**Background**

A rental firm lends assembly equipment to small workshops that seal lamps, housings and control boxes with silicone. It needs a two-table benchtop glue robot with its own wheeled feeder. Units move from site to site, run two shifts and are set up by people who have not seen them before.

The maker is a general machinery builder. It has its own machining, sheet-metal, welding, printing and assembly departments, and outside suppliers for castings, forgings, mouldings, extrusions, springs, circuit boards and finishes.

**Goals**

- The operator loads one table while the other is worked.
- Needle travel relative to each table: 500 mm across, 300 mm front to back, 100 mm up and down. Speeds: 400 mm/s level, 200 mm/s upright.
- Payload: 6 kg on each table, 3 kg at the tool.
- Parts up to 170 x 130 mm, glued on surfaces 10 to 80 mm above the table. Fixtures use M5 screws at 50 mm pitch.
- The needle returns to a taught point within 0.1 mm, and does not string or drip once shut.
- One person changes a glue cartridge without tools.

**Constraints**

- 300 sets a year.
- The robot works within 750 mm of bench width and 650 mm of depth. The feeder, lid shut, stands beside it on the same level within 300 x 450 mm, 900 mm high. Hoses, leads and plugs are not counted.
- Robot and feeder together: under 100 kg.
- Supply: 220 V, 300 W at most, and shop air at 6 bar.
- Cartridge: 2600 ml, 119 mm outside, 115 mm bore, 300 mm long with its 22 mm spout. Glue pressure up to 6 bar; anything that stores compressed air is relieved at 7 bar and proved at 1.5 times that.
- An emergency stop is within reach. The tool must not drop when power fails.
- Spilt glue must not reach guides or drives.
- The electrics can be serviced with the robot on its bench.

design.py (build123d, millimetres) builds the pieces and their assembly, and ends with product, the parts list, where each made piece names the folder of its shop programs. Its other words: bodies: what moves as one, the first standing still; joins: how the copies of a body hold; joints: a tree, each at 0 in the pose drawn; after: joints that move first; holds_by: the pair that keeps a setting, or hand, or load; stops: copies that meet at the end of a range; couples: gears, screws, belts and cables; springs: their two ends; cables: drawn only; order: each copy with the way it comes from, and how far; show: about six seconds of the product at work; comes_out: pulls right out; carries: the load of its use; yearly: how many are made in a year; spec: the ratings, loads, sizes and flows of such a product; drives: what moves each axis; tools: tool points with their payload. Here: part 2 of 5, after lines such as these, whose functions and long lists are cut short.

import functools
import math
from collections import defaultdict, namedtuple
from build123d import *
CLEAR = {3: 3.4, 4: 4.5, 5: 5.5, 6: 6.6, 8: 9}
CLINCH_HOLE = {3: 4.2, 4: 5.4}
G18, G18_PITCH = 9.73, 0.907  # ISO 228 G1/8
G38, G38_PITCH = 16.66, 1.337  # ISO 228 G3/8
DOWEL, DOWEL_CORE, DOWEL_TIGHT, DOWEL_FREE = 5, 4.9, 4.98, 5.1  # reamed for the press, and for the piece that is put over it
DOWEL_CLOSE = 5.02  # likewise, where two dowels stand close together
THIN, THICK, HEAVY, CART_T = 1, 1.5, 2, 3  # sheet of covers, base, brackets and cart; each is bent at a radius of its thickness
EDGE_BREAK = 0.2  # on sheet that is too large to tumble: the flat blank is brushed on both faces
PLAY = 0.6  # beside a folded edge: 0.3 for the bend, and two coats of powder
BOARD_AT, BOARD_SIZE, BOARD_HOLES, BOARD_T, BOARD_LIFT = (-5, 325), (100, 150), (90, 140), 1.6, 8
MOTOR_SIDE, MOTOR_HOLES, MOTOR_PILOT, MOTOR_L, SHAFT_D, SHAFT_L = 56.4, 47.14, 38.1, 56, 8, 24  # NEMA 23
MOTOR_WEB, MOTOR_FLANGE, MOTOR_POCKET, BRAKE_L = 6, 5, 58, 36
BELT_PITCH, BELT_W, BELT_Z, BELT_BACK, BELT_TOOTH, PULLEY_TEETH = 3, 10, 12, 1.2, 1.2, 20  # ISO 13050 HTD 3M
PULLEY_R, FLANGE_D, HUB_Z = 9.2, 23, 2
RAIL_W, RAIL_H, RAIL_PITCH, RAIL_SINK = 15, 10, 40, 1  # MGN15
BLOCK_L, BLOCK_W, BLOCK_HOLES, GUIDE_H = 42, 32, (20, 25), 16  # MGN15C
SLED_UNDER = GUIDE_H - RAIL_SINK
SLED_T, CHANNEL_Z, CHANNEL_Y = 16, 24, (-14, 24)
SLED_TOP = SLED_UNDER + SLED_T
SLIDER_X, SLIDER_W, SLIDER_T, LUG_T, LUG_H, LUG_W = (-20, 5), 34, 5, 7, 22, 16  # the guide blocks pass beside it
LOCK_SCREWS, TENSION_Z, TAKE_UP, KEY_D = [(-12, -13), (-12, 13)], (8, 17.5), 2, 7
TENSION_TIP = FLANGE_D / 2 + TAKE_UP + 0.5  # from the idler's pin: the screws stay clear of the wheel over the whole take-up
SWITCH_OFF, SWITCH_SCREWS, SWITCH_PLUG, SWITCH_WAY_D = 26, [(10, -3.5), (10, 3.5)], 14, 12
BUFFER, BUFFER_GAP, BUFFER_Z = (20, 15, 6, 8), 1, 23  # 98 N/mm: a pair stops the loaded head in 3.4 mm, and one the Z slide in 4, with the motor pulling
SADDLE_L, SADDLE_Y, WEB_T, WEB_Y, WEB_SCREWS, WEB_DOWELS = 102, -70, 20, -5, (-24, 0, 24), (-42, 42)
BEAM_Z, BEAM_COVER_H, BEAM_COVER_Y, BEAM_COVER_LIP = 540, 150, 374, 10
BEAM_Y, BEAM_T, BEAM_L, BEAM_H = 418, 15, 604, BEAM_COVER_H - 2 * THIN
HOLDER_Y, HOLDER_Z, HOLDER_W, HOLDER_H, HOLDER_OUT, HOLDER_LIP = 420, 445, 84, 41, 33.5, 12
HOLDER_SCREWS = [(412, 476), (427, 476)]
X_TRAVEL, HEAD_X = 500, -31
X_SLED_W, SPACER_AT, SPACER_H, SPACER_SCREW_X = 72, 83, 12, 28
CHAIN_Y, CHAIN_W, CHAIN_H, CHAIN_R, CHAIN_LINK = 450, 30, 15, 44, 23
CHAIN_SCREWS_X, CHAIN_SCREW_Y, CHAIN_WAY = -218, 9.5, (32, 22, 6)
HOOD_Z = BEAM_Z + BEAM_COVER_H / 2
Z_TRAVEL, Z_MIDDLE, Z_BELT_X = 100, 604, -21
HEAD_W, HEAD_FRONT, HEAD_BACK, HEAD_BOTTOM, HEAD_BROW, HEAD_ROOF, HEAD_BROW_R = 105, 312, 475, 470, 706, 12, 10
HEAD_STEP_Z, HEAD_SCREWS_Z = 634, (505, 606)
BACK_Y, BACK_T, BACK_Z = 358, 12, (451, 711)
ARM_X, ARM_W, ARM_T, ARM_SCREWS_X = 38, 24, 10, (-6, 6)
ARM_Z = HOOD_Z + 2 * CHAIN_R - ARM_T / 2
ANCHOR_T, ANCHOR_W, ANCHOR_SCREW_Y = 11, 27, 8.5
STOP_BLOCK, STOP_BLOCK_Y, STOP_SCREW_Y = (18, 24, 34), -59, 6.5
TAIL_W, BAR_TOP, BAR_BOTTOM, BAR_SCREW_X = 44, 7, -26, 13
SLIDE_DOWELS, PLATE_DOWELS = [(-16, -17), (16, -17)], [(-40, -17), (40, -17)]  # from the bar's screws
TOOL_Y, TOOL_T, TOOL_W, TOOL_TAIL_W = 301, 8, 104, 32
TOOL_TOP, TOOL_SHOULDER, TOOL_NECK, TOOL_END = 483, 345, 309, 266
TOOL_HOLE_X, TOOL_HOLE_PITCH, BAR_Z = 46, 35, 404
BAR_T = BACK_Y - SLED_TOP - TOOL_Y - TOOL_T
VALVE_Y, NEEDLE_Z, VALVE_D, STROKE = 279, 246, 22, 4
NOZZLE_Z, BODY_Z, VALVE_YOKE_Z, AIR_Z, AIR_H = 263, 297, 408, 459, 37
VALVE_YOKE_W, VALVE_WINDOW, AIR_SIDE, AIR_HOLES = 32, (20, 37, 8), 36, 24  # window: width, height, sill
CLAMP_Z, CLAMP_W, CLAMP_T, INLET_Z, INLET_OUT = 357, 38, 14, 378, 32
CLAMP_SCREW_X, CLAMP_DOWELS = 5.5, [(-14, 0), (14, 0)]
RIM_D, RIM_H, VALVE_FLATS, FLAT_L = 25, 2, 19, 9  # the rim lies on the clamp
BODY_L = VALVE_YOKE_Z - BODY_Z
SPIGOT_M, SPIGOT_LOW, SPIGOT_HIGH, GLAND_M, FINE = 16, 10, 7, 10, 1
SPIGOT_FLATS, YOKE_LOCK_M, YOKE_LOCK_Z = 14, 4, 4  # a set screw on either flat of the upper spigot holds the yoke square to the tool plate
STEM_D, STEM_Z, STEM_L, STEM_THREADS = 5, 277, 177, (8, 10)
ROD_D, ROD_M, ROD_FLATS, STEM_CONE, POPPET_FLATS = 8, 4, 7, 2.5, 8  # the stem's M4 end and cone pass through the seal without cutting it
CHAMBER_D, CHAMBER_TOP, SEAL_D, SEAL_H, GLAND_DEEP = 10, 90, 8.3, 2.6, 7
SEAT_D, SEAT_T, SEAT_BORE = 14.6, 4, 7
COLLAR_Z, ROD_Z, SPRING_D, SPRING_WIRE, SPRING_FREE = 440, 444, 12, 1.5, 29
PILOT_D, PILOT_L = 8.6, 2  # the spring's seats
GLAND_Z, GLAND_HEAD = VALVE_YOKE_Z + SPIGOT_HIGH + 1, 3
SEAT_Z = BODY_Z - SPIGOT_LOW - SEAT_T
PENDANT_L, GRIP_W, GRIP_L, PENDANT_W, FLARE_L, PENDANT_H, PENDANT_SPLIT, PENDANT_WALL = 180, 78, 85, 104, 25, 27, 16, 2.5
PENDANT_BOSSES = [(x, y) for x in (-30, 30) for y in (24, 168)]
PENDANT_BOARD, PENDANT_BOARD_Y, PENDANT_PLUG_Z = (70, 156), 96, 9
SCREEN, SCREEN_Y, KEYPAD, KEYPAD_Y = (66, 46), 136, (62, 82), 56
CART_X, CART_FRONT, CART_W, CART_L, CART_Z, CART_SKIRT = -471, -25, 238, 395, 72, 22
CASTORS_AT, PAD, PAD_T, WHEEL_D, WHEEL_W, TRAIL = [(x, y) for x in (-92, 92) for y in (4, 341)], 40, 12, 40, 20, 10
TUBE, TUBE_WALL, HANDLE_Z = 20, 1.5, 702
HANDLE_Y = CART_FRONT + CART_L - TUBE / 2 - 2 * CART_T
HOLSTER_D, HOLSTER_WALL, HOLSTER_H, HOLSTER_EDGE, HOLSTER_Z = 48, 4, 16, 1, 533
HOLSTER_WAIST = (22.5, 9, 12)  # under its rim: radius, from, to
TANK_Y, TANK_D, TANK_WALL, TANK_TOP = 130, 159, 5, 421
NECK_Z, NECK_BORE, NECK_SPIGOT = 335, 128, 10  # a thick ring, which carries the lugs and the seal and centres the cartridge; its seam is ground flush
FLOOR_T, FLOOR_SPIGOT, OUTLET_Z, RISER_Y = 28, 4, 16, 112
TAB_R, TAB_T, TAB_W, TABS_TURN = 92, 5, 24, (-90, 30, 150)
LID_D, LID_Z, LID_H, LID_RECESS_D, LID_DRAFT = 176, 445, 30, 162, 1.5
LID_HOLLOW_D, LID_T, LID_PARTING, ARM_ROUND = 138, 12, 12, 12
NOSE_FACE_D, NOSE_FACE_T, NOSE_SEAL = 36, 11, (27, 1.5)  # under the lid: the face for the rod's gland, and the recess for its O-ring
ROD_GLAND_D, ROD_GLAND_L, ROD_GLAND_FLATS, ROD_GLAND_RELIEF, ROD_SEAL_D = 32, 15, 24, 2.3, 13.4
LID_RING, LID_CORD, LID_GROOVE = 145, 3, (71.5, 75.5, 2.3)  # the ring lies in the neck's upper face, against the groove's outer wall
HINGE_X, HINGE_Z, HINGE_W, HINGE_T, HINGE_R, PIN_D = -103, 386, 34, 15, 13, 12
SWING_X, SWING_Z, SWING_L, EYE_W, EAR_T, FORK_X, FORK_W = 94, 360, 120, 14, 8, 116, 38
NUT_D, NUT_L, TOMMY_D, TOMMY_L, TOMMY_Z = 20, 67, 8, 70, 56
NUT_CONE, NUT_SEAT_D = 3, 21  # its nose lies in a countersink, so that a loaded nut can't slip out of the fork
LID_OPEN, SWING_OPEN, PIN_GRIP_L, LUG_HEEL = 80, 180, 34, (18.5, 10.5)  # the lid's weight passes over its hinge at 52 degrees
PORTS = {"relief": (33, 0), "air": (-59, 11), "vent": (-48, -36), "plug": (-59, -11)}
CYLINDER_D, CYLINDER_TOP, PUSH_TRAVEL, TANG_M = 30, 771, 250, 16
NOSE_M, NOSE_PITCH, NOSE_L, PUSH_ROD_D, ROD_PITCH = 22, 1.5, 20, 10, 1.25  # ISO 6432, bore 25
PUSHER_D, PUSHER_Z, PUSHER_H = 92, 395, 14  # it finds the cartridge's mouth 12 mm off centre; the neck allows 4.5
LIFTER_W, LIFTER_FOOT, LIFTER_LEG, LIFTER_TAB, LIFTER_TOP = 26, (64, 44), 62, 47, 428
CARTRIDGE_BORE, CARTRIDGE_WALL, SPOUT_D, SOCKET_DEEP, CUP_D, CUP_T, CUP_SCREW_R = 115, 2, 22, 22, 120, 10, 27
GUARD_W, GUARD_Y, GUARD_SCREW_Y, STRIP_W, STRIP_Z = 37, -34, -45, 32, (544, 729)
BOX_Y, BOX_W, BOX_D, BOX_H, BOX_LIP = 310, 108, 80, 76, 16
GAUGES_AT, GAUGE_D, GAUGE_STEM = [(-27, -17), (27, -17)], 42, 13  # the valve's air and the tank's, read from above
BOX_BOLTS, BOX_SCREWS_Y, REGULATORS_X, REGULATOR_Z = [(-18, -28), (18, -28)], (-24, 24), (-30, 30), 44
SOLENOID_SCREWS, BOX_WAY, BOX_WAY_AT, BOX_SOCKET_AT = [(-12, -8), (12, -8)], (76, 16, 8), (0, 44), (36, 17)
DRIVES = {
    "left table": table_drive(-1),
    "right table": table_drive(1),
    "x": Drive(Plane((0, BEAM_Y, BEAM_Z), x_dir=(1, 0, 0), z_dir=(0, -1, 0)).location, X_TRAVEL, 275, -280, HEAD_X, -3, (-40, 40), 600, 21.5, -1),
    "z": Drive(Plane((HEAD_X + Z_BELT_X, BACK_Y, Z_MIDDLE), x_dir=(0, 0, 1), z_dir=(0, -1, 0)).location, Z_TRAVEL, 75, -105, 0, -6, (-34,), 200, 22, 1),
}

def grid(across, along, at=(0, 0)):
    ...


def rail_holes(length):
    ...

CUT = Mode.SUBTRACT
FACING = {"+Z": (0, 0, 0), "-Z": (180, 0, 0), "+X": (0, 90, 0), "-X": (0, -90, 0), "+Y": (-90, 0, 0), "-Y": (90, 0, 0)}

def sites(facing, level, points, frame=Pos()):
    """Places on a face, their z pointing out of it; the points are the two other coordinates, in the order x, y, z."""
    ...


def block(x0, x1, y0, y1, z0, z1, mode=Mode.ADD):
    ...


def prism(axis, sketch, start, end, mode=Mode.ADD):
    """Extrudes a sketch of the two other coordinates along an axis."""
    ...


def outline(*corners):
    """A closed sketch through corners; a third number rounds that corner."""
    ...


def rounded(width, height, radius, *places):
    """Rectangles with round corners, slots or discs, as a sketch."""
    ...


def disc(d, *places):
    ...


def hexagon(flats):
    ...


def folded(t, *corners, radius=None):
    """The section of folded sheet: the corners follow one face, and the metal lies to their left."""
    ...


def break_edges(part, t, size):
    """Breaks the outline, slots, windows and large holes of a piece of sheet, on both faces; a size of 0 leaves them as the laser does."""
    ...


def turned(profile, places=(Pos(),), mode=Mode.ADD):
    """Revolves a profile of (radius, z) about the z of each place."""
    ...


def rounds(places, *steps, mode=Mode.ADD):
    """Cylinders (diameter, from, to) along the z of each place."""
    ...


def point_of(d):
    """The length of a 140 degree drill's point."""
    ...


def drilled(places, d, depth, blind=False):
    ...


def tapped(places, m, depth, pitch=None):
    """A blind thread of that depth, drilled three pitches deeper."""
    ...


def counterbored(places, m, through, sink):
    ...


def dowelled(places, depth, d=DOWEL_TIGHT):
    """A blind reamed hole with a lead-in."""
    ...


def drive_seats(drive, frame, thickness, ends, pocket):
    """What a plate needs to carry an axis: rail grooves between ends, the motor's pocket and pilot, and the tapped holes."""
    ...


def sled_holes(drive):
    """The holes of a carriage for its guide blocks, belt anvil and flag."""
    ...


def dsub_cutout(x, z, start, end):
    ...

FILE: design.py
def make_pendant_holder():
    half = HOLDER_W / 2
    with BuildPart() as part:
        prism("Z", folded(HEAVY, (HOLDER_OUT, half - HOLDER_LIP), (HOLDER_OUT, half), (0, half), (0, -half), (HOLDER_OUT, -half), (HOLDER_OUT, HOLDER_LIP - half)), 0, HOLDER_H)
        drilled(sites("-X", 0, [(y - HOLDER_Y, z - HOLDER_Z) for y, z in HOLDER_SCREWS]), CLEAR[3], HEAVY)
    return part.part


# ================================================================ head
SPACER_T = BEAM_Y - SLED_TOP - BACK_Y - BACK_T
SPACER_SCREWS = [(s * SPACER_SCREW_X, k * SPACER_AT) for s in (-1, 1) for k in (-1, 1)]
ANCHOR_X = DRIVES["z"].idler - TENSION_TIP - 20 + ANCHOR_T / 2
SLIDE_REACH, STOP_REACH = DRIVES["z"].blocks + BLOCK_L / 2, Z_TRAVEL / 2 + BUFFER_GAP + BUFFER[1] + STOP_BLOCK[0] / 2
STOP_BLOCK_AT = Pos(-SLIDE_REACH - STOP_REACH, STOP_BLOCK_Y)
STOP_SCREWS = [(0, s * STOP_SCREW_Y) for s in (-1, 1)]


def on_z_axis(x, z):
    """A place on the head, across from its middle and above the floor, in the Z axis's frame."""
    return z - Z_MIDDLE, Z_BELT_X - x


def make_x_carriage():
    reach = SPACER_AT + SPACER_H / 2
    with BuildPart() as part:
        block(-X_SLED_W / 2, X_SLED_W / 2, -reach, reach, SLED_UNDER, SLED_TOP)
        block(-X_SLED_W / 2, X_SLED_W / 2, *CHANNEL_Y, SLED_UNDER, CHANNEL_Z, CUT)
        sled_holes(DRIVES["x"])
        drilled(sites("+Z", SLED_TOP, SPACER_SCREWS), 5, SLED_T)
        dowelled(sites("+Z", SLED_TOP, [(0, s * SPACER_AT) for s in (-1, 1)]), 7)
    return part.part


def make_head_spacer():
    with BuildPart() as part:
        block(-X_SLED_W / 2, X_SLED_W / 2, -SPACER_H / 2, SPACER_H / 2, 0, SPACER_T)
        drilled(sites("+Z", SPACER_T, [(-SPACER_SCREW_X, 0), (0, 0), (SPACER_SCREW_X, 0)]), CLEAR[5], SPACER_T)
    return part.part


def make_z_back_plate():
    half = HEAD_W / 2 - THIN
    (x0, y0), (x1, y1) = on_z_axis(half, BACK_Z[0]), on_z_axis(-half, BACK_Z[1])
    with BuildPart() as part:
        block(x0, x1, y0, y1, -BACK_T, 0)
        drive_seats(DRIVES["z"], Pos(), BACK_T, (x0, x1), rounded(2 * MOTOR_POCKET, 2 * MOTOR_POCKET, 5.5, (MOTOR_POCKET / 2, MOTOR_POCKET / 2)))
        counterbored(sites("-Z", -BACK_T, STOP_SCREWS, STOP_BLOCK_AT), 4, BACK_T, 4.5)
        counterbored(sites("+Z", 0, [on_z_axis(x, BEAM_Z + z) for x, z in SPACER_SCREWS]), 5, BACK_T, 5)
        counterbored(sites("+Z", 0, [on_z_axis(ARM_X + x, ARM_Z) for x in ARM_SCREWS_X]), 4, BACK_T, 4.5)
        counterbored(sites("-Z", -BACK_T, [(ANCHOR_X, s * ANCHOR_SCREW_Y) for s in (-1, 1)]), 4, BACK_T, 4.5)
        dowelled(sites("-Z", -BACK_T, [on_z_axis(0, BEAM_Z + s * SPACER_AT) for s in (-1, 1)]), 7, DOWEL_FREE)
        for facing, y in (("-Y", y0), ("+Y", y1)):
            tapped(sites(facing, y, [(z - Z_MIDDLE, -BACK_T / 2) for z in HEAD_SCREWS_Z]), 3, 6)
    return part.part


def make_tension_anchor():
    with BuildPart() as part:
        block(-ANCHOR_T / 2, ANCHOR_T / 2, -ANCHOR_W / 2, ANCHOR_W / 2, 0, LUG_H)
        drilled(sites("-X", -ANCHOR_T / 2, [(0, z) for z in TENSION_Z]), CLEAR[4], ANCHOR_T)
        tapped(sites("-Z", 0, [(0, s * ANCHOR_SCREW_Y) for s in (-1, 1)]), 4, 10)
    return part.part


def make_stop_block():
    long, wide, high = STOP_BLOCK
    with BuildPart() as part:
        block(-long / 2, long / 2, -wide / 2, wide / 2, 0, high)
        drilled(sites("+X", long / 2, [(0, BUFFER_Z)]), BUFFER[2], long)
        tapped(sites("-Z", 0, STOP_SCREWS), 4, 10)
    return part.part


def make_z_slide():
    """The stop block stands in the gap between its body and the wing on its tail."""
    reach, wing, (key_x, key_y) = SLIDE_REACH, -SLIDE_REACH - 2 * STOP_REACH, LOCK_SCREWS[0]
    (end, right), (_, left) = on_z_axis(TAIL_W / 2, BAR_Z + BAR_BOTTOM), on_z_axis(-TAIL_W / 2, 0)
    with BuildPart() as part:
        prism("Z", outline((end, SADDLE_Y), (wing, SADDLE_Y), (wing, right, 5.5), (-reach, right, 5.5), (-reach, SADDLE_Y), (reach, SADDLE_Y), (reach, CHANNEL_Y[1]), (-reach, CHANNEL_Y[1]),
                           (-reach, left, 9), (end, left)), SLED_UNDER, SLED_TOP)
        start, edge = BAR_Z - 9 - Z_MIDDLE, key_y - KEY_D / 2 - 0.5
        prism("Z", outline((start, edge, 5.5), (reach, edge), (reach, CHANNEL_Y[1]), (start, CHANNEL_Y[1])), SLED_UNDER, CHANNEL_Z, CUT)
        sled_holes(DRIVES["z"])
        drilled(sites("+Z", SLED_TOP, [(DRIVES["z"].idler + key_x, key_y)]), KEY_D, SLED_T)  # at mid travel a key reaches the idler's lock screw
        drilled(sites("+Z", SLED_TOP, [on_z_axis(s * BAR_SCREW_X, BAR_Z) for s in (-1, 1)]), 5, SLED_T)
        dowelled(sites("+Z", SLED_TOP, [on_z_axis(x, BAR_Z + z) for x, z in SLIDE_DOWELS]), 9)
    return part.part


ARM_L = HEAD_BACK - THIN - BACK_Y - BACK_T


def make_chain_arm():
    with BuildPart() as part:
        block(-ARM_W / 2, ARM_W / 2, 0, ARM_L, -ARM_T / 2, ARM_T / 2)
        drilled(sites("+Z", ARM_T / 2, [(0, CHAIN_Y - BACK_Y - BACK_T + s * CHAIN_SCREW_Y) for s in (-1, 1)]), 3, ARM_T)
        tapped(sites("-Y", 0, [(x, 0) for x in ARM_SCREWS_X]), 4, 10)
        tapped(sites("+Y", ARM_L, [(x, 0) for x in ARM_SCREWS_X]), 4, 8.5)
    return part.part


def roof(y):
    """The height of the head's roof above the cover's lower edge, so far behind its front."""
    return HEAD_BROW - HEAD_BOTTOM + y * math.tan(math.radians(HEAD_ROOF))


HEAD_D, ROOF_T = HEAD_BACK - HEAD_FRONT, THIN / math.cos(math.radians(HEAD_ROOF))
HEAD_AT = Pos(HEAD_X, HEAD_FRONT, HEAD_BOTTOM)


def make_head_cover(edge_break=EDGE_BREAK):
    with BuildPart() as part:
        prism("X", folded(THIN, (HEAD_D, roof(HEAD_D)), (0, roof(0)), (0, 0), radius=HEAD_BROW_R), -HEAD_W / 2, HEAD_W / 2)
        break_edges(part, THIN, edge_break)
    return part.part


def head_side(chain_slot, edge_break):
    step_y, step_z, slot_z = BACK_Y + BACK_T - HEAD_FRONT, HEAD_STEP_Z - HEAD_BOTTOM, HOOD_Z + 2 * CHAIN_R + CHAIN_H / 2 - HEAD_BOTTOM
    with BuildPart() as part:
        prism("X", outline((THIN, 0), (step_y, 0), (step_y, step_z, 3), (HEAD_D, step_z), (HEAD_D, roof(HEAD_D) - ROOF_T),
                           (THIN, roof(THIN) - ROOF_T, HEAD_BROW_R)), -THIN / 2, THIN / 2)
        drilled(sites("+X", THIN / 2, [(step_y - BACK_T / 2, z - HEAD_BOTTOM) for z in HEAD_SCREWS_Z]), CLEAR[3], THIN)
        if chain_slot:
            prism("X", rounded(2 * CHAIN_W, CHAIN_H + 3, 2, (CHAIN_Y + CHAIN_W / 2 - 2 - HEAD_FRONT, slot_z)), -THIN, THIN, CUT)
        break_edges(part, THIN, edge_break)
    return part.part


def make_left_head_side(edge_break=EDGE_BREAK):
    return head_side(False, edge_break)


def make_right_head_side(edge_break=EDGE_BREAK):
    return head_side(True, edge_break)


def make_head_back():
    half = HEAD_W / 2 - THIN - PLAY
    with BuildPart() as part:
        prism("X", folded(THIN, (-14, 0), (0, 0), (0, HEAD_BOTTOM + roof(HEAD_D) - 2 - HEAD_STEP_Z)), -half, half)
        drilled(sites("+Y", 0, [(ARM_X + x, ARM_Z - HEAD_STEP_Z) for x in ARM_SCREWS_X]), CLEAR[4], THIN)
    return part.part


def make_tool_bar():
    with BuildPart() as part:
        block(-TOOL_W / 2, TOOL_W / 2, 0, BAR_T, BAR_BOTTOM, BAR_TOP)
        dowelled(sites("+Y", BAR_T, SLIDE_DOWELS), 7.5, DOWEL_CLOSE)
        dowelled(sites("-Y", 0, PLATE_DOWELS), 12)
        counterbored(sites("-Y", 0, [(s * BAR_SCREW_X, 0) for s in (-1, 1)]), 5, BAR_T, 5)
        drilled(sites("-Y", 0, [(s * TOOL_HOLE_X, 0) for s in (-1, 1)]), 5, BAR_T)
    return part.part


def make_tool_plate():
    right = [(TOOL_TAIL_W / 2, TOOL_END, 14), (TOOL_TAIL_W / 2, TOOL_NECK, 9), (TOOL_W / 2, TOOL_SHOULDER, 2), (TOOL_W / 2, TOOL_TOP, 1)]
    with BuildPart() as part:
        prism("Y", outline(*right, *[(-x, z, r) for x, z, r in right[::-1]]).moved(Pos(0, -BAR_Z)), 0, TOOL_T)
        drilled(sites("-Y", 0, [(s * TOOL_HOLE_X, k * TOOL_HOLE_PITCH) for s in (-1, 1) for k in (-1, 0, 1, 2)]), CLEAR[5], TOOL_T)
        counterbored(sites("+Y", TOOL_T, [(s * CLAMP_SCREW_X, CLAMP_Z - BAR_Z) for s in (-1, 1)]), 4, TOOL_T, 4)
        dowelled(sites("+Y", TOOL_T, PLATE_DOWELS) + sites("-Y", 0, CLAMP_DOWELS, Pos(0, 0, CLAMP_Z - BAR_Z)), 4.5, DOWEL_CLOSE)
    return part.part


# ================================================================ suck-back valve
def make_valve_clamp():
    back, half = TOOL_Y - VALVE_Y, CLAMP_W / 2
    with BuildPart() as part:
        prism("Z", outline((-half, -half, 8), (half, -half, 8), (half, back), (-half, back)), -CLAMP_T / 2, CLAMP_T / 2)
        bore = VALVE_D / 2 + 0.025
        turned([(0, 0), (bore + 0.5, 0), (bore, -0.5), (bore, -CLAMP_T), (0, -CLAMP_T)], [Pos(0, 0, CLAMP_T / 2)], CUT)
        drilled(sites("-Y", -half, [(0, 0)]), 5, half)
        tapped(sites("+Y", back, [(s * CLAMP_SCREW_X, 0) for s in (-1, 1)]), 4, 7)
        dowelled(sites("+Y", back, CLAMP_DOWELS), 12)
    return part.part


BODY_TOP, RELIEF_R, RIM_Z = BODY_L + SPIGOT_HIGH, SPIGOT_M / 2 - 0.8, CLAMP_Z + CLAMP_T / 2 - BODY_Z
VALVE_BODY = [(RELIEF_R, -SPIGOT_LOW), (SPIGOT_M / 2, 0.8 - SPIGOT_LOW), (SPIGOT_M / 2, -2), (RELIEF_R, -2), (RELIEF_R, 0), (VALVE_D / 2 - 0.5, 0), (VALVE_D / 2, 0.5),
              (VALVE_D / 2, RIM_Z), (RIM_D / 2, RIM_Z), (RIM_D / 2, RIM_Z + RIM_H), (VALVE_D / 2, RIM_Z + RIM_H),
              (VALVE_D / 2, BODY_L), (RELIEF_R, BODY_L), (RELIEF_R, BODY_L + 2), (SPIGOT_M / 2, BODY_L + 2), (SPIGOT_M / 2, BODY_TOP - 0.8), (RELIEF_R, BODY_TOP)]
SEAL_Z, GUIDE_D = BODY_TOP - GLAND_DEEP - 2 - SEAL_H, STEM_D + 0.1
VALVE_BORE = [(GLAND_M / 2, BODY_TOP), (GLAND_M / 2, BODY_TOP - GLAND_DEEP), (GLAND_M / 2 - 0.5, BODY_TOP - GLAND_DEEP), (GLAND_M / 2 - 0.5, SEAL_Z + SEAL_H),
              (SEAL_D / 2, SEAL_Z + SEAL_H), (SEAL_D / 2, SEAL_Z), (GUIDE_D / 2, SEAL_Z), (GUIDE_D / 2, CHAMBER_TOP + point_of(CHAMBER_D - GUIDE_D)),
              (CHAMBER_D / 2, CHAMBER_TOP), (CHAMBER_D / 2, -SPIGOT_LOW)]


def flats(across, z0, z1, sides=(-1, 1)):
    """Spanner flats, front and back, on a piece that is turned about z."""
    for s in sides:
        block(-across, across, s * across / 2, s * across, z0, z1, CUT)


def make_valve_body():
    with BuildPart() as part:
        turned(VALVE_BODY + VALVE_BORE)
        flats(VALVE_FLATS, 0, FLAT_L)
        flats(VALVE_FLATS, CLAMP_Z - BODY_Z - FLAT_L / 2, CLAMP_Z - BODY_Z + FLAT_L / 2, [-1])  # the clamp's set screw clocks the valve on it
        flats(SPIGOT_FLATS, BODY_L + 2, BODY_TOP)
        tapped(sites("-X", -VALVE_D / 2, [(0, INLET_Z - BODY_Z)]), G18, 8, G18_PITCH)
    return part.part


GLAND_LOW, GLAND_FLATS = BODY_Z + SEAL_Z + SEAL_H - GLAND_Z, 12
GLAND = [(4, GLAND_LOW), (4.4, GLAND_LOW + 0.4), (4.4, GLAND_LOW + 3), (GLAND_M / 2, GLAND_LOW + 3.6), (GLAND_M / 2, -2), (4.2, -2), (4.2, 0), (7, 0), (7, GLAND_HEAD)]


def make_valve_gland():
    with BuildPart() as part:
        turned([(GUIDE_D / 2, GLAND_LOW), *GLAND, (PILOT_D / 2, GLAND_HEAD), (PILOT_D / 2, GLAND_HEAD + PILOT_L), (GUIDE_D / 2, GLAND_HEAD + PILOT_L)])
        for s in (-1, 1):
            block(s * GLAND_FLATS / 2, s * 8, -8, 8, 0, GLAND_HEAD, CUT)
    return part.part


STEM_NECK = STEM_L - STEM_THREADS[1] - 1.5
STEM = [(0, 0), (STEM_D / 2 - 0.5, 0), (STEM_D / 2, 0.5), (STEM_D / 2, STEM_NECK - STEM_CONE), (ROD_M / 2, STEM_NECK), (ROD_M / 2, STEM_L - 0.5), (ROD_M / 2 - 0.5, STEM_L), (0, STEM_L)]


def make_valve_stem():
    with BuildPart() as part:
        turned(STEM)
    return part.part


SEAT_LAND = 1.5  # 40 mm2 under the 205 N of air and spring
POPPET_H = SEAT_Z + SEAT_LAND - STEM_Z
POPPET = [(4.5, 0), (5, 0.5), (5, POPPET_H - 1.5), (SEAT_BORE / 2, POPPET_H)]
SEAT_HOLE = [(SEAT_BORE / 2, SEAT_T), (SEAT_BORE / 2, SEAT_LAND), (SEAT_BORE / 2 + SEAT_LAND, 0)]


def make_valve_poppet():
    with BuildPart() as part:
        turned([(STEM_D / 2, 0), *POPPET, (STEM_D / 2, POPPET_H)])
        flats(POPPET_FLATS, 0, POPPET_H / 2)
    return part.part


def make_valve_seat():
    with BuildPart() as part:
        turned([(SEAT_D / 2, 0), (SEAT_D / 2, SEAT_T), *SEAT_HOLE])
    return part.part


NOZZLE_L, NOZZLE_SEAT, NOZZLE_FLOOR = BODY_Z - NOZZLE_Z, SEAT_Z - NOZZLE_Z, STEM_Z - STROKE - 1.5 - NOZZLE_Z
NOZZLE = [(6, 0), (8.5, 2.5), (8.5, 10), (VALVE_D / 2, 15), (VALVE_D / 2, NOZZLE_L - 0.8), (VALVE_D / 2 - 0.5, NOZZLE_L - 0.3)]
NOZZLE_BORE = [(SPIGOT_M / 2, NOZZLE_L - 0.3), (SPIGOT_M / 2, NOZZLE_SEAT + 2.5), (SPIGOT_M / 2 - 0.5, NOZZLE_SEAT + 2.5), (SPIGOT_M / 2 - 0.5, NOZZLE_SEAT),
               (6, NOZZLE_SEAT), (6, NOZZLE_FLOOR), (3, NOZZLE_FLOOR), (3, 0)]


def make_valve_nozzle():
    with BuildPart() as part:
        turned(NOZZLE + NOZZLE_BORE)
        flats(VALVE_FLATS, 0, NOZZLE_SEAT)
    return part.part


COLLAR_BORE, COLLAR_CUP, COLLAR_H = STEM_D + 0.2, ROD_D + 0.2, ROD_Z - COLLAR_Z + 1.5  # it slips over the stem, and the spring holds its cup on the piston's rod
COLLAR = [(COLLAR_BORE / 2, -PILOT_L), (PILOT_D / 2 - 0.4, -PILOT_L), (PILOT_D / 2, 0.4 - PILOT_L), (PILOT_D / 2, 0), (7, 0), (7, COLLAR_H),
          (COLLAR_CUP / 2, COLLAR_H), (COLLAR_CUP / 2, ROD_Z - COLLAR_Z), (COLLAR_BORE / 2, ROD_Z - COLLAR_Z)]


def make_spring_collar():
    with BuildPart() as part:
        turned(COLLAR)
    return part.part


def make_valve_spring():
    with BuildPart() as part:
        high = COLLAR_Z - GLAND_Z - GLAND_HEAD
        rounds([Pos()], (SPRING_D, 0, high))
        rounds([Pos()], (SPRING_D - 2 * SPRING_WIRE, 0, high), mode=CUT)
    return part.part


def make_valve_yoke():
    half, high, (width, height, sill) = VALVE_YOKE_W / 2, AIR_Z - VALVE_YOKE_Z, VALVE_WINDOW
    with BuildPart() as part:
        block(-half, half, -half, half, 0, high)
        prism("Y", rounded(width, height, 4.5, (0, sill + height / 2)), -half, half, CUT)
        drilled(sites("-Z", 0, [(0, 0)]), SPIGOT_M, sill + 3)
        drilled(sites("+Y", half, [(0, YOKE_LOCK_Z)]), YOKE_LOCK_M, half)
        drilled(sites("+Z", high, [(0, 0)]), 10, high - sill - height)
        tapped(sites("+Z", high, [(s * AIR_HOLES / 2, s * AIR_HOLES / 2) for s in (-1, 1)]), 3, 9)
    return part.part


# ================================================================ teach pendant
def pendant_plan(inset):
    right = [(GRIP_W / 2 - inset, inset, 10 - inset), (GRIP_W / 2 - inset, GRIP_L, 30), (PENDANT_W / 2 - inset, GRIP_L + FLARE_L, 30), (PENDANT_W / 2 - inset, PENDANT_L - inset, 14 - inset)]
    return outline(*right, *[(-x, y, r) for x, y, r in right[::-1]])


PENDANT_BOARD_Z, SOCKET_WALL_W = 13, 33  # round the socket the wall keeps its whole thickness


def make_pendant_base():
    bosses = sites("+Z", 0, PENDANT_BOSSES)
    with BuildPart() as part:
        prism("Z", pendant_plan(0), 0, PENDANT_SPLIT)
        chamfer(part.edges().group_by(Axis.Z)[0], 2)
        prism("Z", pendant_plan(PENDANT_WALL), PENDANT_WALL, PENDANT_SPLIT, CUT)
        prism("Z", pendant_plan(1.4), PENDANT_SPLIT - 1.5, PENDANT_SPLIT, CUT)
        block(-SOCKET_WALL_W / 2, SOCKET_WALL_W / 2, 0, PENDANT_WALL, PENDANT_SPLIT - 1.5, PENDANT_SPLIT)
        rounds(bosses, (10, PENDANT_WALL, PENDANT_BOARD_Z))
        rounds(bosses, (6.4, 0, 9), (3.3, 9, PENDANT_BOARD_Z), mode=CUT)
        dsub_cutout(0, PENDANT_PLUG_Z, 0, PENDANT_WALL)
    return part.part


def make_pendant_top():
    bosses, ceiling = sites("+Z", 0, PENDANT_BOSSES), PENDANT_H - PENDANT_WALL
    with BuildPart() as part:
        prism("Z", pendant_plan(0), PENDANT_SPLIT, PENDANT_H)
        fillet(part.edges().group_by(Axis.Z)[-1], 4)
        prism("Z", pendant_plan(1.6), PENDANT_SPLIT - 1.2, PENDANT_SPLIT)
        prism("Z", pendant_plan(PENDANT_WALL + 0.3), PENDANT_SPLIT - 1.2, ceiling, CUT)
        block(-SOCKET_WALL_W / 2 - 0.5, SOCKET_WALL_W / 2 + 0.5, 0, 4, PENDANT_SPLIT - 1.2, PENDANT_SPLIT, CUT)  # the lip clears the socket and its wall
        rounds(bosses, (7, PENDANT_BOARD_Z + BOARD_T, ceiling))
        rounds(bosses, (2.3, PENDANT_BOARD_Z + BOARD_T, ceiling - 1), mode=CUT)
        prism("Z", rounded(*SCREEN, 1, (0, SCREEN_Y)), ceiling, PENDANT_H, CUT)
        prism("Z", rounded(KEYPAD[0] + 0.6, KEYPAD[1] + 0.6, 3, (0, KEYPAD_Y)), PENDANT_H - 1, PENDANT_H, CUT)
        prism("Z", rounded(24, 4, 2, (0, KEYPAD_Y + KEYPAD[1] / 2 - 6)), ceiling, PENDANT_H, CUT)
    return part.part


def make_pendant_board():
    with BuildPart() as part:
        prism("Z", rounded(*PENDANT_BOARD, 2), 0, BOARD_T)
        drilled(sites("+Z", BOARD_T, PENDANT_BOSSES, Pos(0, -PENDANT_BOARD_Y)), 3.2, BOARD_T)
    return part.part


def make_motion_board():
    with BuildPart() as part:
        prism("Z", rounded(*BOARD_SIZE, 2), 0, BOARD_T)
        drilled(sites("+Z", BOARD_T, grid(*BOARD_HOLES)), 3.2, BOARD_T)
    return part.part


# ================================================================ cart
TABS_AT = [(TAB_R * math.cos(math.radians(a)), TAB_R * math.sin(math.radians(a))) for a in TABS_TURN]


def make_cart_deck(edge_break=EDGE_BREAK):
    half, back, bend = CART_W / 2, CART_FRONT + CART_L, 2 * CART_T + 0.3
    with BuildPart() as part:
        prism("Y", folded(CART_T, (half, -CART_SKIRT), (half, 0), (-half, 0), (-half, -CART_SKIRT)), CART_FRONT + bend, back - bend)
        prism("X", folded(CART_T, (back, -CART_SKIRT), (back, 0), (CART_FRONT, 0), (CART_FRONT, -CART_SKIRT)), bend - half, half - bend)
        drilled(sites("+Z", 0, TABS_AT, Pos(0, TANK_Y)), CLEAR[8], CART_T)
        drilled(sites("+Z", 0, BOX_BOLTS + SOLENOID_SCREWS, Pos(0, BOX_Y)), CLEAR[4], CART_T)
        drilled(sites("+Z", 0, [(s * ((CART_W - TUBE) / 2 - 6), HANDLE_Y - 5) for s in (-1, 1)]), 4, CART_T)  # vents the handle
        break_edges(part, CART_T, edge_break)
    return part.part


def make_castor_pad():
    with BuildPart() as part:
        prism("Z", rounded(PAD, PAD, 4), -PAD_T, 0)
        drilled(sites("+Z", 0, [(0, 0)]), 10, PAD_T)
    return part.part


def square_tube(length, mitred_start):
    with BuildPart() as part:
        prism("Z", rounded(TUBE, TUBE, 2), 0, length)
        prism("Z", rounded(TUBE - 2 * TUBE_WALL, TUBE - 2 * TUBE_WALL, 0.5), 0, length, CUT)
        split(bisect_by=Plane((0, 0, length - TUBE / 2), z_dir=(1, 0, 1)), keep=Keep.BOTTOM)
        if mitred_start:
            split(bisect_by=Plane((0, 0, TUBE / 2), z_dir=(1, 0, -1)), keep=Keep.BOTTOM)
    return part.part


def make_handle_post():
    return square_tube(HANDLE_Z - CART_Z, False)


def make_handle_bar():
    return square_tube(CART_W, True)


HOLSTER_R, HOLSTER_BORE_R = HOLSTER_D / 2, HOLSTER_D / 2 - HOLSTER_WALL


def make_holster():
    waist, low, high = HOLSTER_WAIST
    with BuildPart() as part:
        turned([(HOLSTER_BORE_R, 0), (HOLSTER_R, 0), (HOLSTER_R, HOLSTER_H), (HOLSTER_BORE_R, HOLSTER_H)])
        chamfer(part.edges().filter_by(GeomType.CIRCLE), HOLSTER_EDGE)
        turned([(waist, low), (HOLSTER_R, low), (HOLSTER_R, high), (waist, high)], mode=CUT)
    return part.part


def make_box_chassis():
    half, deep, bend = BOX_W / 2 - THIN, BOX_D / 2, 2 * THIN + 0.3
    with BuildPart() as part:
        prism("X", folded(THIN, (-deep, BOX_H - 2 * THIN), (-deep, 0), (deep, 0), (deep, BOX_H - 2 * THIN)), bend - half, half - bend)
        prism("Y", folded(THIN, (-half, BOX_LIP), (-half, 0), (half, 0), (half, BOX_LIP)), bend - deep, deep - bend)
        drilled(sites("-Z", 0, BOX_BOLTS + SOLENOID_SCREWS), CLEAR[4], THIN)
        prism("X", disc(CLINCH_HOLE[3], *[(y, BOX_LIP - 6) for y in BOX_SCREWS_Y]), -half, half, CUT)
        prism("Y", rounded(*BOX_WAY, BOX_WAY_AT), -deep, THIN - deep, CUT)
        drilled(sites("+Y", deep, [(x, REGULATOR_Z) for x in REGULATORS_X] + [(0, REGULATOR_Z)]), 16.2, THIN)
        drilled(sites("-Y", -deep, [BOX_SOCKET_AT]), 16.2, THIN)
    return part.part


def make_box_cover():
    half = BOX_W / 2
    with BuildPart() as part:
        prism("Y", folded(THIN, (half, 2 * THIN), (half, BOX_H), (-half, BOX_H), (-half, 2 * THIN)), -BOX_D / 2, BOX_D / 2)
        prism("X", disc(CLEAR[3], *[(y, BOX_LIP - 6) for y in BOX_SCREWS_Y]), -half, half, CUT)
        drilled(sites("+Z", BOX_H, GAUGES_AT), 16.2, THIN)
    return part.part


# ================================================================ pressure tank
TANK_R, TANK_BORE_R, TANK_L, FLOOR_TOP = TANK_D / 2, TANK_D / 2 - TANK_WALL, NECK_Z - CART_Z - FLOOR_T, FLOOR_T + FLOOR_SPIGOT
TANK_TUBE = [(TANK_BORE_R, 0), (TANK_R - 1.5, 0), (TANK_R, 1.5), (TANK_R, TANK_L - 1.5), (TANK_R - 1.5, TANK_L), (TANK_BORE_R, TANK_L)]
NECK_L = TANK_TOP - NECK_Z
NECK = [(TANK_BORE_R - 1.3, -NECK_SPIGOT), (TANK_BORE_R - 0.3, 1 - NECK_SPIGOT), (TANK_BORE_R - 0.3, 0), (TANK_R, 0), (TANK_R, NECK_L - 1), (TANK_R - 1, NECK_L)]
NECK_HOLE = [(NECK_BORE / 2 + 2, NECK_L), (NECK_BORE / 2, NECK_L - 3), (NECK_BORE / 2, 2 - NECK_SPIGOT), (NECK_BORE / 2 + 2, -NECK_SPIGOT)]
TANK_FLOOR = [(TANK_R, 0), (TANK_R, FLOOR_T), (TANK_BORE_R - 0.3, FLOOR_T), (TANK_BORE_R - 0.3, FLOOR_TOP - 1), (TANK_BORE_R - 1.3, FLOOR_TOP)]
SPOUT_SEAL_R, SPOUT_SEAL_H = 13.45, 4
SPOUT_SOCKET = [(SPOUT_SEAL_R + 0.5, FLOOR_TOP), (SPOUT_SEAL_R, FLOOR_TOP - 0.5), (SPOUT_SEAL_R, FLOOR_TOP - SPOUT_SEAL_H), (SPOUT_D / 2 + 0.25, FLOOR_TOP - SPOUT_SEAL_H),
                (SPOUT_D / 2 + 0.25, FLOOR_TOP - SOCKET_DEEP)]
CUP_SCREWS = [(CUP_SCREW_R * math.cos(math.radians(a)), CUP_SCREW_R * math.sin(math.radians(a))) for a in TABS_TURN]


def make_tank_tube():
    with BuildPart() as part:
        turned(TANK_TUBE)
    return part.part


def make_tank_neck():
    inner, outer, deep = LID_GROOVE
    with BuildPart() as part:
        turned(NECK + NECK_HOLE)
        turned([(inner, NECK_L), (outer, NECK_L), (outer, NECK_L - deep), (inner, NECK_L - deep)], mode=CUT)
    return part.part

def make_tank_floor():
    with BuildPart() as part:
        turned([(0, 0), *TANK_FLOOR, *SPOUT_SOCKET, (0, FLOOR_TOP - SOCKET_DEEP)])
        drilled(sites("+Y", TANK_R, [(0, OUTLET_Z)]), 10, TANK_R - 5, blind=True)
        tapped(sites("+Y", TANK_R, [(0, OUTLET_Z)]), G38, 13, G38_PITCH)
        tapped(sites("+Z", FLOOR_TOP, CUP_SCREWS), 5, 9)
    return part.part


CUP = [(SPOUT_D / 2 + 0.25, 0), (CUP_D / 2, 0), (CUP_D / 2, CUP_T), (SPOUT_D / 2 + 5.25, CUP_T), (SPOUT_D / 2 + 0.25, CUP_T - 5)]


def make_cartridge_seat():
    with BuildPart() as part:
        turned(CUP)
        counterbored(sites("+Z", CUP_T, CUP_SCREWS), 5, CUP_T, 5)
    return part.part


def make_cartridge_lifter(edge_break=EDGE_BREAK):
    """The cartridge stands in its foot, and is lowered and drawn out by the tab, which lies opposite the hinge."""
    (outside, hole), high = LIFTER_FOOT, LIFTER_TOP - CARTRIDGE_Z
    with BuildPart() as part:
        prism("Y", folded(HEAVY, (0, 0), (LIFTER_LEG, 0), (LIFTER_LEG, high), (LIFTER_TAB, high)), -LIFTER_W / 2, LIFTER_W / 2)
        prism("Z", disc(outside), 0, HEAVY)
        drilled(sites("+Z", HEAVY, [(0, 0)]), hole, HEAVY)
        break_edges(part, HEAVY, edge_break)
    return part.part


def make_tank_tab():
    with BuildPart() as part:
        with BuildSketch():
            with Locations((TAB_R - TAB_W / 2, 0)):
                SlotCenterToCenter(TAB_W, TAB_W)
            Circle(TANK_R, mode=CUT)
            with Locations((TAB_R, 0)):
                Circle(CLEAR[8] / 2, mode=CUT)
        extrude(amount=TAB_T)
    return part.part


def lug(root, thickness, below, crown, *foot):
    """A plate on the tank's wall about the hole for its pin; the wall lies so far behind the hole."""
    with BuildPart() as part:
        prism("Y", outline((-root, -below), *foot, (HINGE_R, HINGE_R, crown), (-root, HINGE_R)), -thickness / 2, thickness / 2)
        drilled(sites("+Y", thickness / 2, [(0, 0)]), PIN_D, thickness)
    return part.part


EAR_Y = (EYE_W + EAR_T) / 2 + 0.5


def make_hinge_lug():
    out, down = LUG_HEEL  # the open lid lies on this heel
    return lug(-HINGE_X - TANK_R, HINGE_T, down + 13, HINGE_R - 0.5, (out, -down - 13, 8), (out, -down), (HINGE_R, -down))


def make_bolt_ear():
    return lug(SWING_X - math.sqrt(TANK_R**2 - (EAR_Y - EAR_T / 2) ** 2), EAR_T, HINGE_R + 6, 8, (HINGE_R, -HINGE_R - 6, 8))


def lid_casting():
    """The lid as cast: a disc with the fork and the hinge's arm, tapering both ways from the parting."""
    back, inside, low = HINGE_X - HINGE_R - 1, HINGE_X + HINGE_R - 1, HINGE_Z - HINGE_R - LID_Z
    with BuildSketch() as plan:
        Circle(LID_D / 2)
        add([rounded(FORK_X, FORK_W, 6, (FORK_X / 2, 0)), rounded(-back, HINGE_W, 6, (back / 2, 0))])
        fillet([v for v in plan.vertices() if abs(math.hypot(v.X, v.Y) - LID_D / 2) < 0.01], 3)
    side = outline((back - 0.5, 0, ARM_ROUND), (back - 0.5, low, 8), (inside - 1, low, 8), (inside, -LID_H, 3), (FORK_X + 1, -LID_H), (FORK_X + 1, 0))
    with BuildPart() as part:
        for way, depth in ((1, LID_PARTING), (-1, -low - LID_PARTING)):
            extrude(plan.sketch.moved(Pos(0, 0, -LID_PARTING)), amount=depth, dir=(0, 0, way), taper=LID_DRAFT)
        prism("Y", side, -LID_D, LID_D, Mode.INTERSECT)
        turned([(0, -LID_H), (LID_HOLLOW_D / 2 + 0.5, -LID_H), (LID_HOLLOW_D / 2, -LID_T, 3), (0, -LID_T)], mode=CUT)
        turned([(0, -LID_T), (10, -LID_T), (7.2, -LID_T - 1.2, 3), (6, -LID_T - 4), (0, -LID_T - 4)], [Pos(0, GUARD_SCREW_Y)])  # keeps the guard's thread blind
    return part.part


LID_SEAT, HINGE_GAP, HINGE_GAP_TOP, FORK_GAP = TANK_TOP - LID_Z, HINGE_T + 1, HINGE_Z + HINGE_R + 1.5 - LID_Z, 13


def make_lid():
    with BuildPart() as part:
        add(lid_casting())
        rounds([Pos()], (LID_RECESS_D, -LID_H, LID_SEAT), mode=CUT)
        block(HINGE_X - 30, HINGE_X + HINGE_R + 3, -HINGE_GAP / 2, HINGE_GAP / 2, -80, HINGE_GAP_TOP, CUT)
        prism("Z", rounded(60, FORK_GAP, FORK_GAP / 2, (SWING_X - FORK_GAP / 2 + 30, 0)), -LID_H, 0, CUT)
        drilled(sites("+Y", HINGE_W / 2, [(HINGE_X, HINGE_Z - LID_Z)]), PIN_D, HINGE_W)
        turned([(0, 0), (NUT_SEAT_D / 2, 0), (0, -NUT_SEAT_D / 2)], [Pos(SWING_X, 0)], CUT)
        rounds([Pos()], (NOSE_M, -LID_T, 0), (NOSE_FACE_D, -LID_T, -NOSE_FACE_T), (NOSE_SEAL[0], -NOSE_FACE_T, NOSE_SEAL[1] - NOSE_FACE_T), mode=CUT)
        drilled(sites("+Z", 0, PORTS.values()), G18, LID_T)
        tapped(sites("+Z", 0, [(0, GUARD_SCREW_Y)]), 5, 9.5)
    return part.part


NOSE_ROOM = NOSE_L - NOSE_FACE_T + 0.2
ROD_GLAND = [(ROD_GLAND_D / 2 - 0.5, 0), (ROD_GLAND_D / 2, -0.5), (ROD_GLAND_D / 2, 0.5 - ROD_GLAND_L), (ROD_GLAND_D / 2 - 0.5, -ROD_GLAND_L)]
ROD_GLAND_BORE = [(NOSE_M / 2, 0), (NOSE_M / 2, ROD_GLAND_RELIEF - NOSE_ROOM), (NOSE_M / 2 + 0.2, ROD_GLAND_RELIEF - NOSE_ROOM), (NOSE_M / 2 + 0.2, -NOSE_ROOM), (ROD_SEAL_D / 2 + 0.3, -NOSE_ROOM),
                  (ROD_SEAL_D / 2, -NOSE_ROOM - 0.3), (ROD_SEAL_D / 2, -NOSE_ROOM - SEAL_H), (PUSH_ROD_D / 2 + 0.1, -NOSE_ROOM - SEAL_H), (PUSH_ROD_D / 2 + 0.1, -ROD_GLAND_L)]


def make_rod_gland():
    """A cap on the cylinder's nose, sealed to the lid and to the rod, which keeps the tank's air from the cylinder's own lip seal."""
    with BuildPart() as part:
        turned(ROD_GLAND + ROD_GLAND_BORE[::-1])
        flats(ROD_GLAND_FLATS, -ROD_GLAND_L, 5 - ROD_GLAND_L)
    return part.part


def clevis_pin(grip):
    """Headed at -z, grooved for a DIN 6799 clip of 9 at the end of its grip."""
    r = (PIN_D - 0.1) / 2
    return [(0, -3), (7.5, -3), (8, -2.5), (8, 0), (r, 0), (r, grip), (4.5, grip), (4.5, grip + 1.15), (r, grip + 1.15), (r, grip + 3), (r - 0.8, grip + 3.8), (0, grip + 3.8)]


def make_clevis_pin():
    with BuildPart() as part:
        turned(clevis_pin(PIN_GRIP_L))
    return part.part


CLAMP_NUT = [(NUT_D / 2 - NUT_CONE, 0), (NUT_D / 2, NUT_CONE), (NUT_D / 2, NUT_L - 1), (NUT_D / 2 - 1, NUT_L)]
NUT_THREAD, TOMMY_HOLE = 24, TOMMY_D - 0.03


def make_clamp_nut():
    with BuildPart() as part:
        turned([(6, 0), *CLAMP_NUT, (6.5, NUT_L), (6.5, NUT_THREAD), (6, NUT_THREAD)])
        drilled(sites("+Y", NUT_D / 2, [(0, TOMMY_Z)]), TOMMY_HOLE, NUT_D)
    return part.part


PUSHER = [(PUSHER_D / 2 - 1, 0), (PUSHER_D / 2, 1), (PUSHER_D / 2, 7), (14, 7), (14, PUSHER_H - 1), (13, PUSHER_H)]


def make_pusher():
    with BuildPart() as part:
        turned([(5, 0), *PUSHER, (5, PUSHER_H)])
    return part.part


def make_guard(edge_break=EDGE_BREAK):
    top = CYLINDER_TOP + HEAVY - LID_Z
    with BuildPart() as part:
        prism("X", folded(HEAVY, (GUARD_SCREW_Y - 8, 0), (GUARD_Y + HEAVY, 0), (GUARD_Y + HEAVY, top - HEAVY), (CYLINDER_D / 2 + 2, top - HEAVY)), -GUARD_W / 2, GUARD_W / 2)
        drilled(sites("+Z", HEAVY, [(0, GUARD_SCREW_Y)]), CLEAR[5], HEAVY)
        drilled(sites("+Z", top, [(0, 0)]), TANG_M + 0.5, HEAVY)
        break_edges(part, HEAVY, edge_break)
    return part.part


def make_green_strip():
    with BuildPart() as part:
        prism("Z", rounded(STRIP_W, STRIP_Z[1] - STRIP_Z[0], 1), 0, THIN)
    return part.part


# ================================================================ standard parts
CAP_HEAD = {3: (5.5, 2.5), 4: (7, 3), 5: (8.5, 4), 6: (10, 5), 8: (13, 6)}  # ISO 4762: diameter, key
BUTTON_HEAD = {3: (5.7, 1.65, 2), 4: (7.6, 2.2, 2.5), 5: (9.5, 2.75, 3)}  # ISO 7380: diameter, height, key
HERE = [Pos()]


def shank(m, length):
    return [(0, -length), (m / 2 - 0.4, -length), (m / 2, 0.4 - length), (m / 2, 0)]


def make_cap_screw(m, length):
    head, key = CAP_HEAD[m]
    with BuildPart() as part:
        turned([*shank(m, length), (head / 2, 0), (head / 2, 0.9 * m), (head / 2 - 0.1 * m, m), (0, m)])
        prism("Z", hexagon(key), 0.45 * m, m, CUT)
    return part.part


def make_button_screw(m, length):
    head, high, key = BUTTON_HEAD[m]
    with BuildPart() as part:
        turned([*shank(m, length), (head / 2, 0), (head / 2, 0.15 * high), (0.38 * head, 0.7 * high), (0.22 * head, high), (0, high)])
        prism("Z", hexagon(key), 0.35 * high, high, CUT)
    return part.part


def make_set_screw(m, length):
    with BuildPart() as part:
        turned([*shank(m, length), (0, 0)])
        prism("Z", hexagon(m / 2), -0.4 * length, 0, CUT)
    return part.part


def make_tapping_screw():
    with BuildPart() as part:
        turned([(0, -13), (0.3, -13), (1.45, -10.7), (1.45, 0), (2.75, 0), (2.75, 1.4), (1.8, 2.4), (0, 2.4)])
        block(-1.4, 1.4, -0.35, 0.35, 1, 2.4, CUT)
        block(-0.35, 0.35, -1.4, 1.4, 1, 2.4, CUT)
    return part.part


def make_hexagon_bolt():
    with BuildPart() as part:
        turned([*shank(8, 16), (0, 0)])
        prism("Z", hexagon(13), 0, 5.3)
    return part.part


def make_nut(m, flats, high):
    with BuildPart() as part:
        prism("Z", hexagon(flats), 0, high)
        rounds(HERE, (m, 0, high), mode=CUT)
    return part.part


def make_dowel(d, length):
    with BuildPart() as part:
        turned([(0, 0), (0.4 * d, 0), (d / 2, d / 10), (d / 2, length - d / 10), (0.4 * d, length), (0, length)])
    return part.part


def make_clinch_nut(m):
    with BuildPart() as part:
        rounds(HERE, (CLINCH_HOLE[m], -0.9, 0), ({3: 6.3, 4: 7.9}[m], 0, m / 2))
        rounds(HERE, (m, -1, m), mode=CUT)
    return part.part


def make_ring(bore, outside, high):
    with BuildPart() as part:
        turned([(bore / 2, 0), (outside / 2, 0), (outside / 2, high), (bore / 2, high)])
    return part.part


def make_e_clip():
    with BuildPart() as part:
        add(make_ring(9, 18.5, 1.1))
        block(2.5, 10, -3.75, 3.75, 0, 1.1, CUT)
    return part.part


def make_stud(length):
    with BuildPart() as part:
        turned([(0, 0), (2, 0), (2, length - 0.5), (1.55, length), (0, length)])
    return part.part


def make_toothed_washer():
    with BuildPart() as part:
        add(make_ring(4.3, 8, WASHER_T))
        with Locations(*[Rot(Z=45 * k) * Pos(4, 0) for k in range(8)]):
            Box(2, 1.2, 2, mode=CUT)
    return part.part


WASHER_T, LUG_RING_T, LUG_END = 0.5, 0.8, (14, 0, 2)


def make_earth_lug():
    with BuildPart() as part:
        prism("Z", disc(8) + rounded(9, 3, 0.5, (4.5, 0)), 0, LUG_RING_T)
        rounds(sites("+X", 0, [LUG_END[1:]]), (3.6, 7, LUG_END[0]))
        rounds(HERE, (4.3, 0, LUG_RING_T), mode=CUT)
    return part.part


def make_o_ring(bore, cord):
    with BuildPart() as part:
        Torus((bore + cord) / 2, cord / 2)
    return part.part


# ================================================================ bought drive parts
def make_rail(length):
    with BuildPart() as part:
        block(-length / 2, length / 2, -RAIL_W / 2, RAIL_W / 2, 0, RAIL_H)
        prism("X", disc(2, (-RAIL_W / 2 - 0.2, 7), (RAIL_W / 2 + 0.2, 7)), -length / 2, length / 2, CUT)
        rounds(sites("+Z", RAIL_H, [(x, 0) for x in rail_holes(length)]), (6, -4.5, 0), (3.5, -RAIL_H, 0), mode=CUT)
    return part.part


def make_guide_block():
    with BuildPart() as part:
        block(-13.5, 13.5, -BLOCK_W / 2, BLOCK_W / 2, 4, GUIDE_H)
        block(-BLOCK_L / 2, BLOCK_L / 2, 0.3 - BLOCK_W / 2, BLOCK_W / 2 - 0.3, 4, GUIDE_H - 0.4)  # ball returns and wipers
        block(-BLOCK_L / 2, BLOCK_L / 2, -RAIL_W / 2 - 0.03, RAIL_W / 2 + 0.03, 0, RAIL_H + 0.03, CUT)
        prism("X", disc(1.94, (-RAIL_W / 2 - 0.2, 7), (RAIL_W / 2 + 0.2, 7)), -BLOCK_L / 2, BLOCK_L / 2)
        drilled(sites("+Z", GUIDE_H, grid(*BLOCK_HOLES)), 3, 4.5)
    return part.part


def motor_outline(inset):
    with BuildSketch() as sketch:
        RectangleRounded(MOTOR_SIDE - 2 * inset, MOTOR_SIDE - 2 * inset, 5)
        add(rounded(18, 18, 4.5, *grid(MOTOR_HOLES + 9, MOTOR_HOLES + 9)), mode=CUT)
    return sketch.sketch


def make_motor():
    """The case and stator; the shaft points along z from its face."""
    with BuildPart() as part:
        prism("Z", rounded(MOTOR_SIDE, MOTOR_SIDE, 5), -MOTOR_FLANGE, 0)
        prism("Z", motor_outline(0), -12, -MOTOR_FLANGE)
        prism("Z", motor_outline(0.3), 12 - MOTOR_L, -12)
        prism("Z", motor_outline(0), -MOTOR_L, 12 - MOTOR_L)
        rounds(HERE, (MOTOR_PILOT, 0, 1.6))
        rounds(HERE, (30.4, 11 - MOTOR_L, -11), (SHAFT_D + 0.06, -MOTOR_L, 2), mode=CUT)
        drilled(sites("+Z", 0, grid(MOTOR_HOLES, MOTOR_HOLES)), 4.5, MOTOR_FLANGE)
        block(-8, 8, -MOTOR_SIDE / 2 - 6, -MOTOR_SIDE / 2, 1 - MOTOR_L, 11 - MOTOR_L)  # keyed plug
    return part.part


def make_rotor(tail=0):
    with BuildPart() as part:
        rounds(HERE, (SHAFT_D, 1 - MOTOR_L - tail, SHAFT_L), (30, 11.1 - MOTOR_L, -11.1))
        block(SHAFT_D / 2 - 0.5, SHAFT_D, -SHAFT_D, SHAFT_D, 4, SHAFT_L, CUT)
    return part.part


def make_brake():
    with BuildPart() as part:
        prism("Z", motor_outline(0), -4, 0)
        turned([(0, -4), (26, -4), (26, 2 - BRAKE_L), (24, -BRAKE_L), (0, -BRAKE_L)])
        rounds(HERE, (SHAFT_D + 0.06, -16, 0), mode=CUT)
        block(-4, 4, -29, -25, -24, -16)  # lead's plug
    return part.part


PULLEY_SCREWS = [Rot(Z=a) * Location((r + 5, 0, HUB_Z), FACING["+X"]) for a, r in ((0, SHAFT_D / 2 - 0.5), (90, SHAFT_D / 2))]


def make_pulley():
    low, high, rim = BELT_Z - BELT_W / 2 - 0.5, BELT_Z + BELT_W / 2 + 0.5, FLANGE_D / 2
    with BuildPart() as part:
        turned([(4, -2), (9, -2), (9, low - 1), (rim, low - 1), (rim, low), (PULLEY_R, low), (PULLEY_R, high), (rim, high), (rim, high + 1), (4, high + 1)])
        with BuildSketch(Plane.XY.offset(low)):
            with PolarLocations(PULLEY_R, PULLEY_TEETH):
                SlotCenterPoint((0, 0), (0.25, 0), 2.1)
        extrude(amount=high - low, mode=CUT)
        rounds(PULLEY_SCREWS, (4, -6, 1), mode=CUT)
    return part.part


def make_belt(centres):
    """About the motor's pulley, with the idler toward -x."""
    wrap = PULLEY_TEETH * BELT_PITCH / 2

    def spot(run, radius):
        lap, run = divmod(run % (2 * centres + 2 * wrap), centres + wrap)
        angle = math.pi * max(run - centres, 0) / wrap
        x, y = -min(run, centres) - radius * math.sin(angle), radius * math.cos(angle)
        return (-centres - x, -y) if lap else (x, y)

    tooth = ((-0.9, PULLEY_R), (-0.55, PULLEY_R - BELT_TOOTH + 0.2), (0, PULLEY_R - BELT_TOOTH), (0.55, PULLEY_R - BELT_TOOTH + 0.2), (0.9, PULLEY_R))
    teeth = Wire.make_polygon([spot(k * BELT_PITCH + d, r) for k in range(round(2 * (centres + wrap) / BELT_PITCH)) for d, r in tooth])
    back = rounded(centres + 2 * (PULLEY_R + BELT_BACK), 2 * (PULLEY_R + BELT_BACK), PULLEY_R + BELT_BACK, (-centres / 2, 0)).wire()
    with BuildPart() as part:
        extrude(Face(back, [teeth]).moved(Pos(0, 0, -BELT_W / 2)), amount=BELT_W, dir=(0, 0, 1), clean=False)
    return part.part


def make_home_switch():
    with BuildPart() as part:
        block(-3.5, 15, -6.8, 6.8, 0, 2.5)
        block(-3.5, 3.5, -6.8, 6.8, 0, 11)
        block(-3.5, 3.5, -2.5, 2.5, 4, 11, CUT)
        block(-2.5, 2.5, -4.5, 4.5, -SWITCH_PLUG, 0)  # keyed plug, down through the plate
        drilled(sites("+Z", 2.5, SWITCH_SCREWS), 3.2, 2.5)
    return part.part


def make_buffer(d, length, m, stud):
    with BuildPart() as part:
        turned([*shank(m, stud), (d / 2, 0), (d / 2, length - 1), (d / 2 - 1, length), (0, length)])
    return part.part


def make_grommet(width, height, radius):
    """It lines a hole of that size in thin sheet, which lies below z = 0."""
    with BuildPart() as part:
        for grow, low, high in ((1, 0, 1.5), (0, -THIN, 0), (1, -THIN - 1.5, -THIN)):
            prism("Z", rounded(width + 2 * grow, height + 2 * grow, radius + grow), low, high)
        prism("Z", rounded(width - 4, height - 4, radius - 2), -THIN - 1.5, 1.5, CUT)
    return part.part


CHAIN_END = HEAD_X + ARM_X - ARM_W / 2
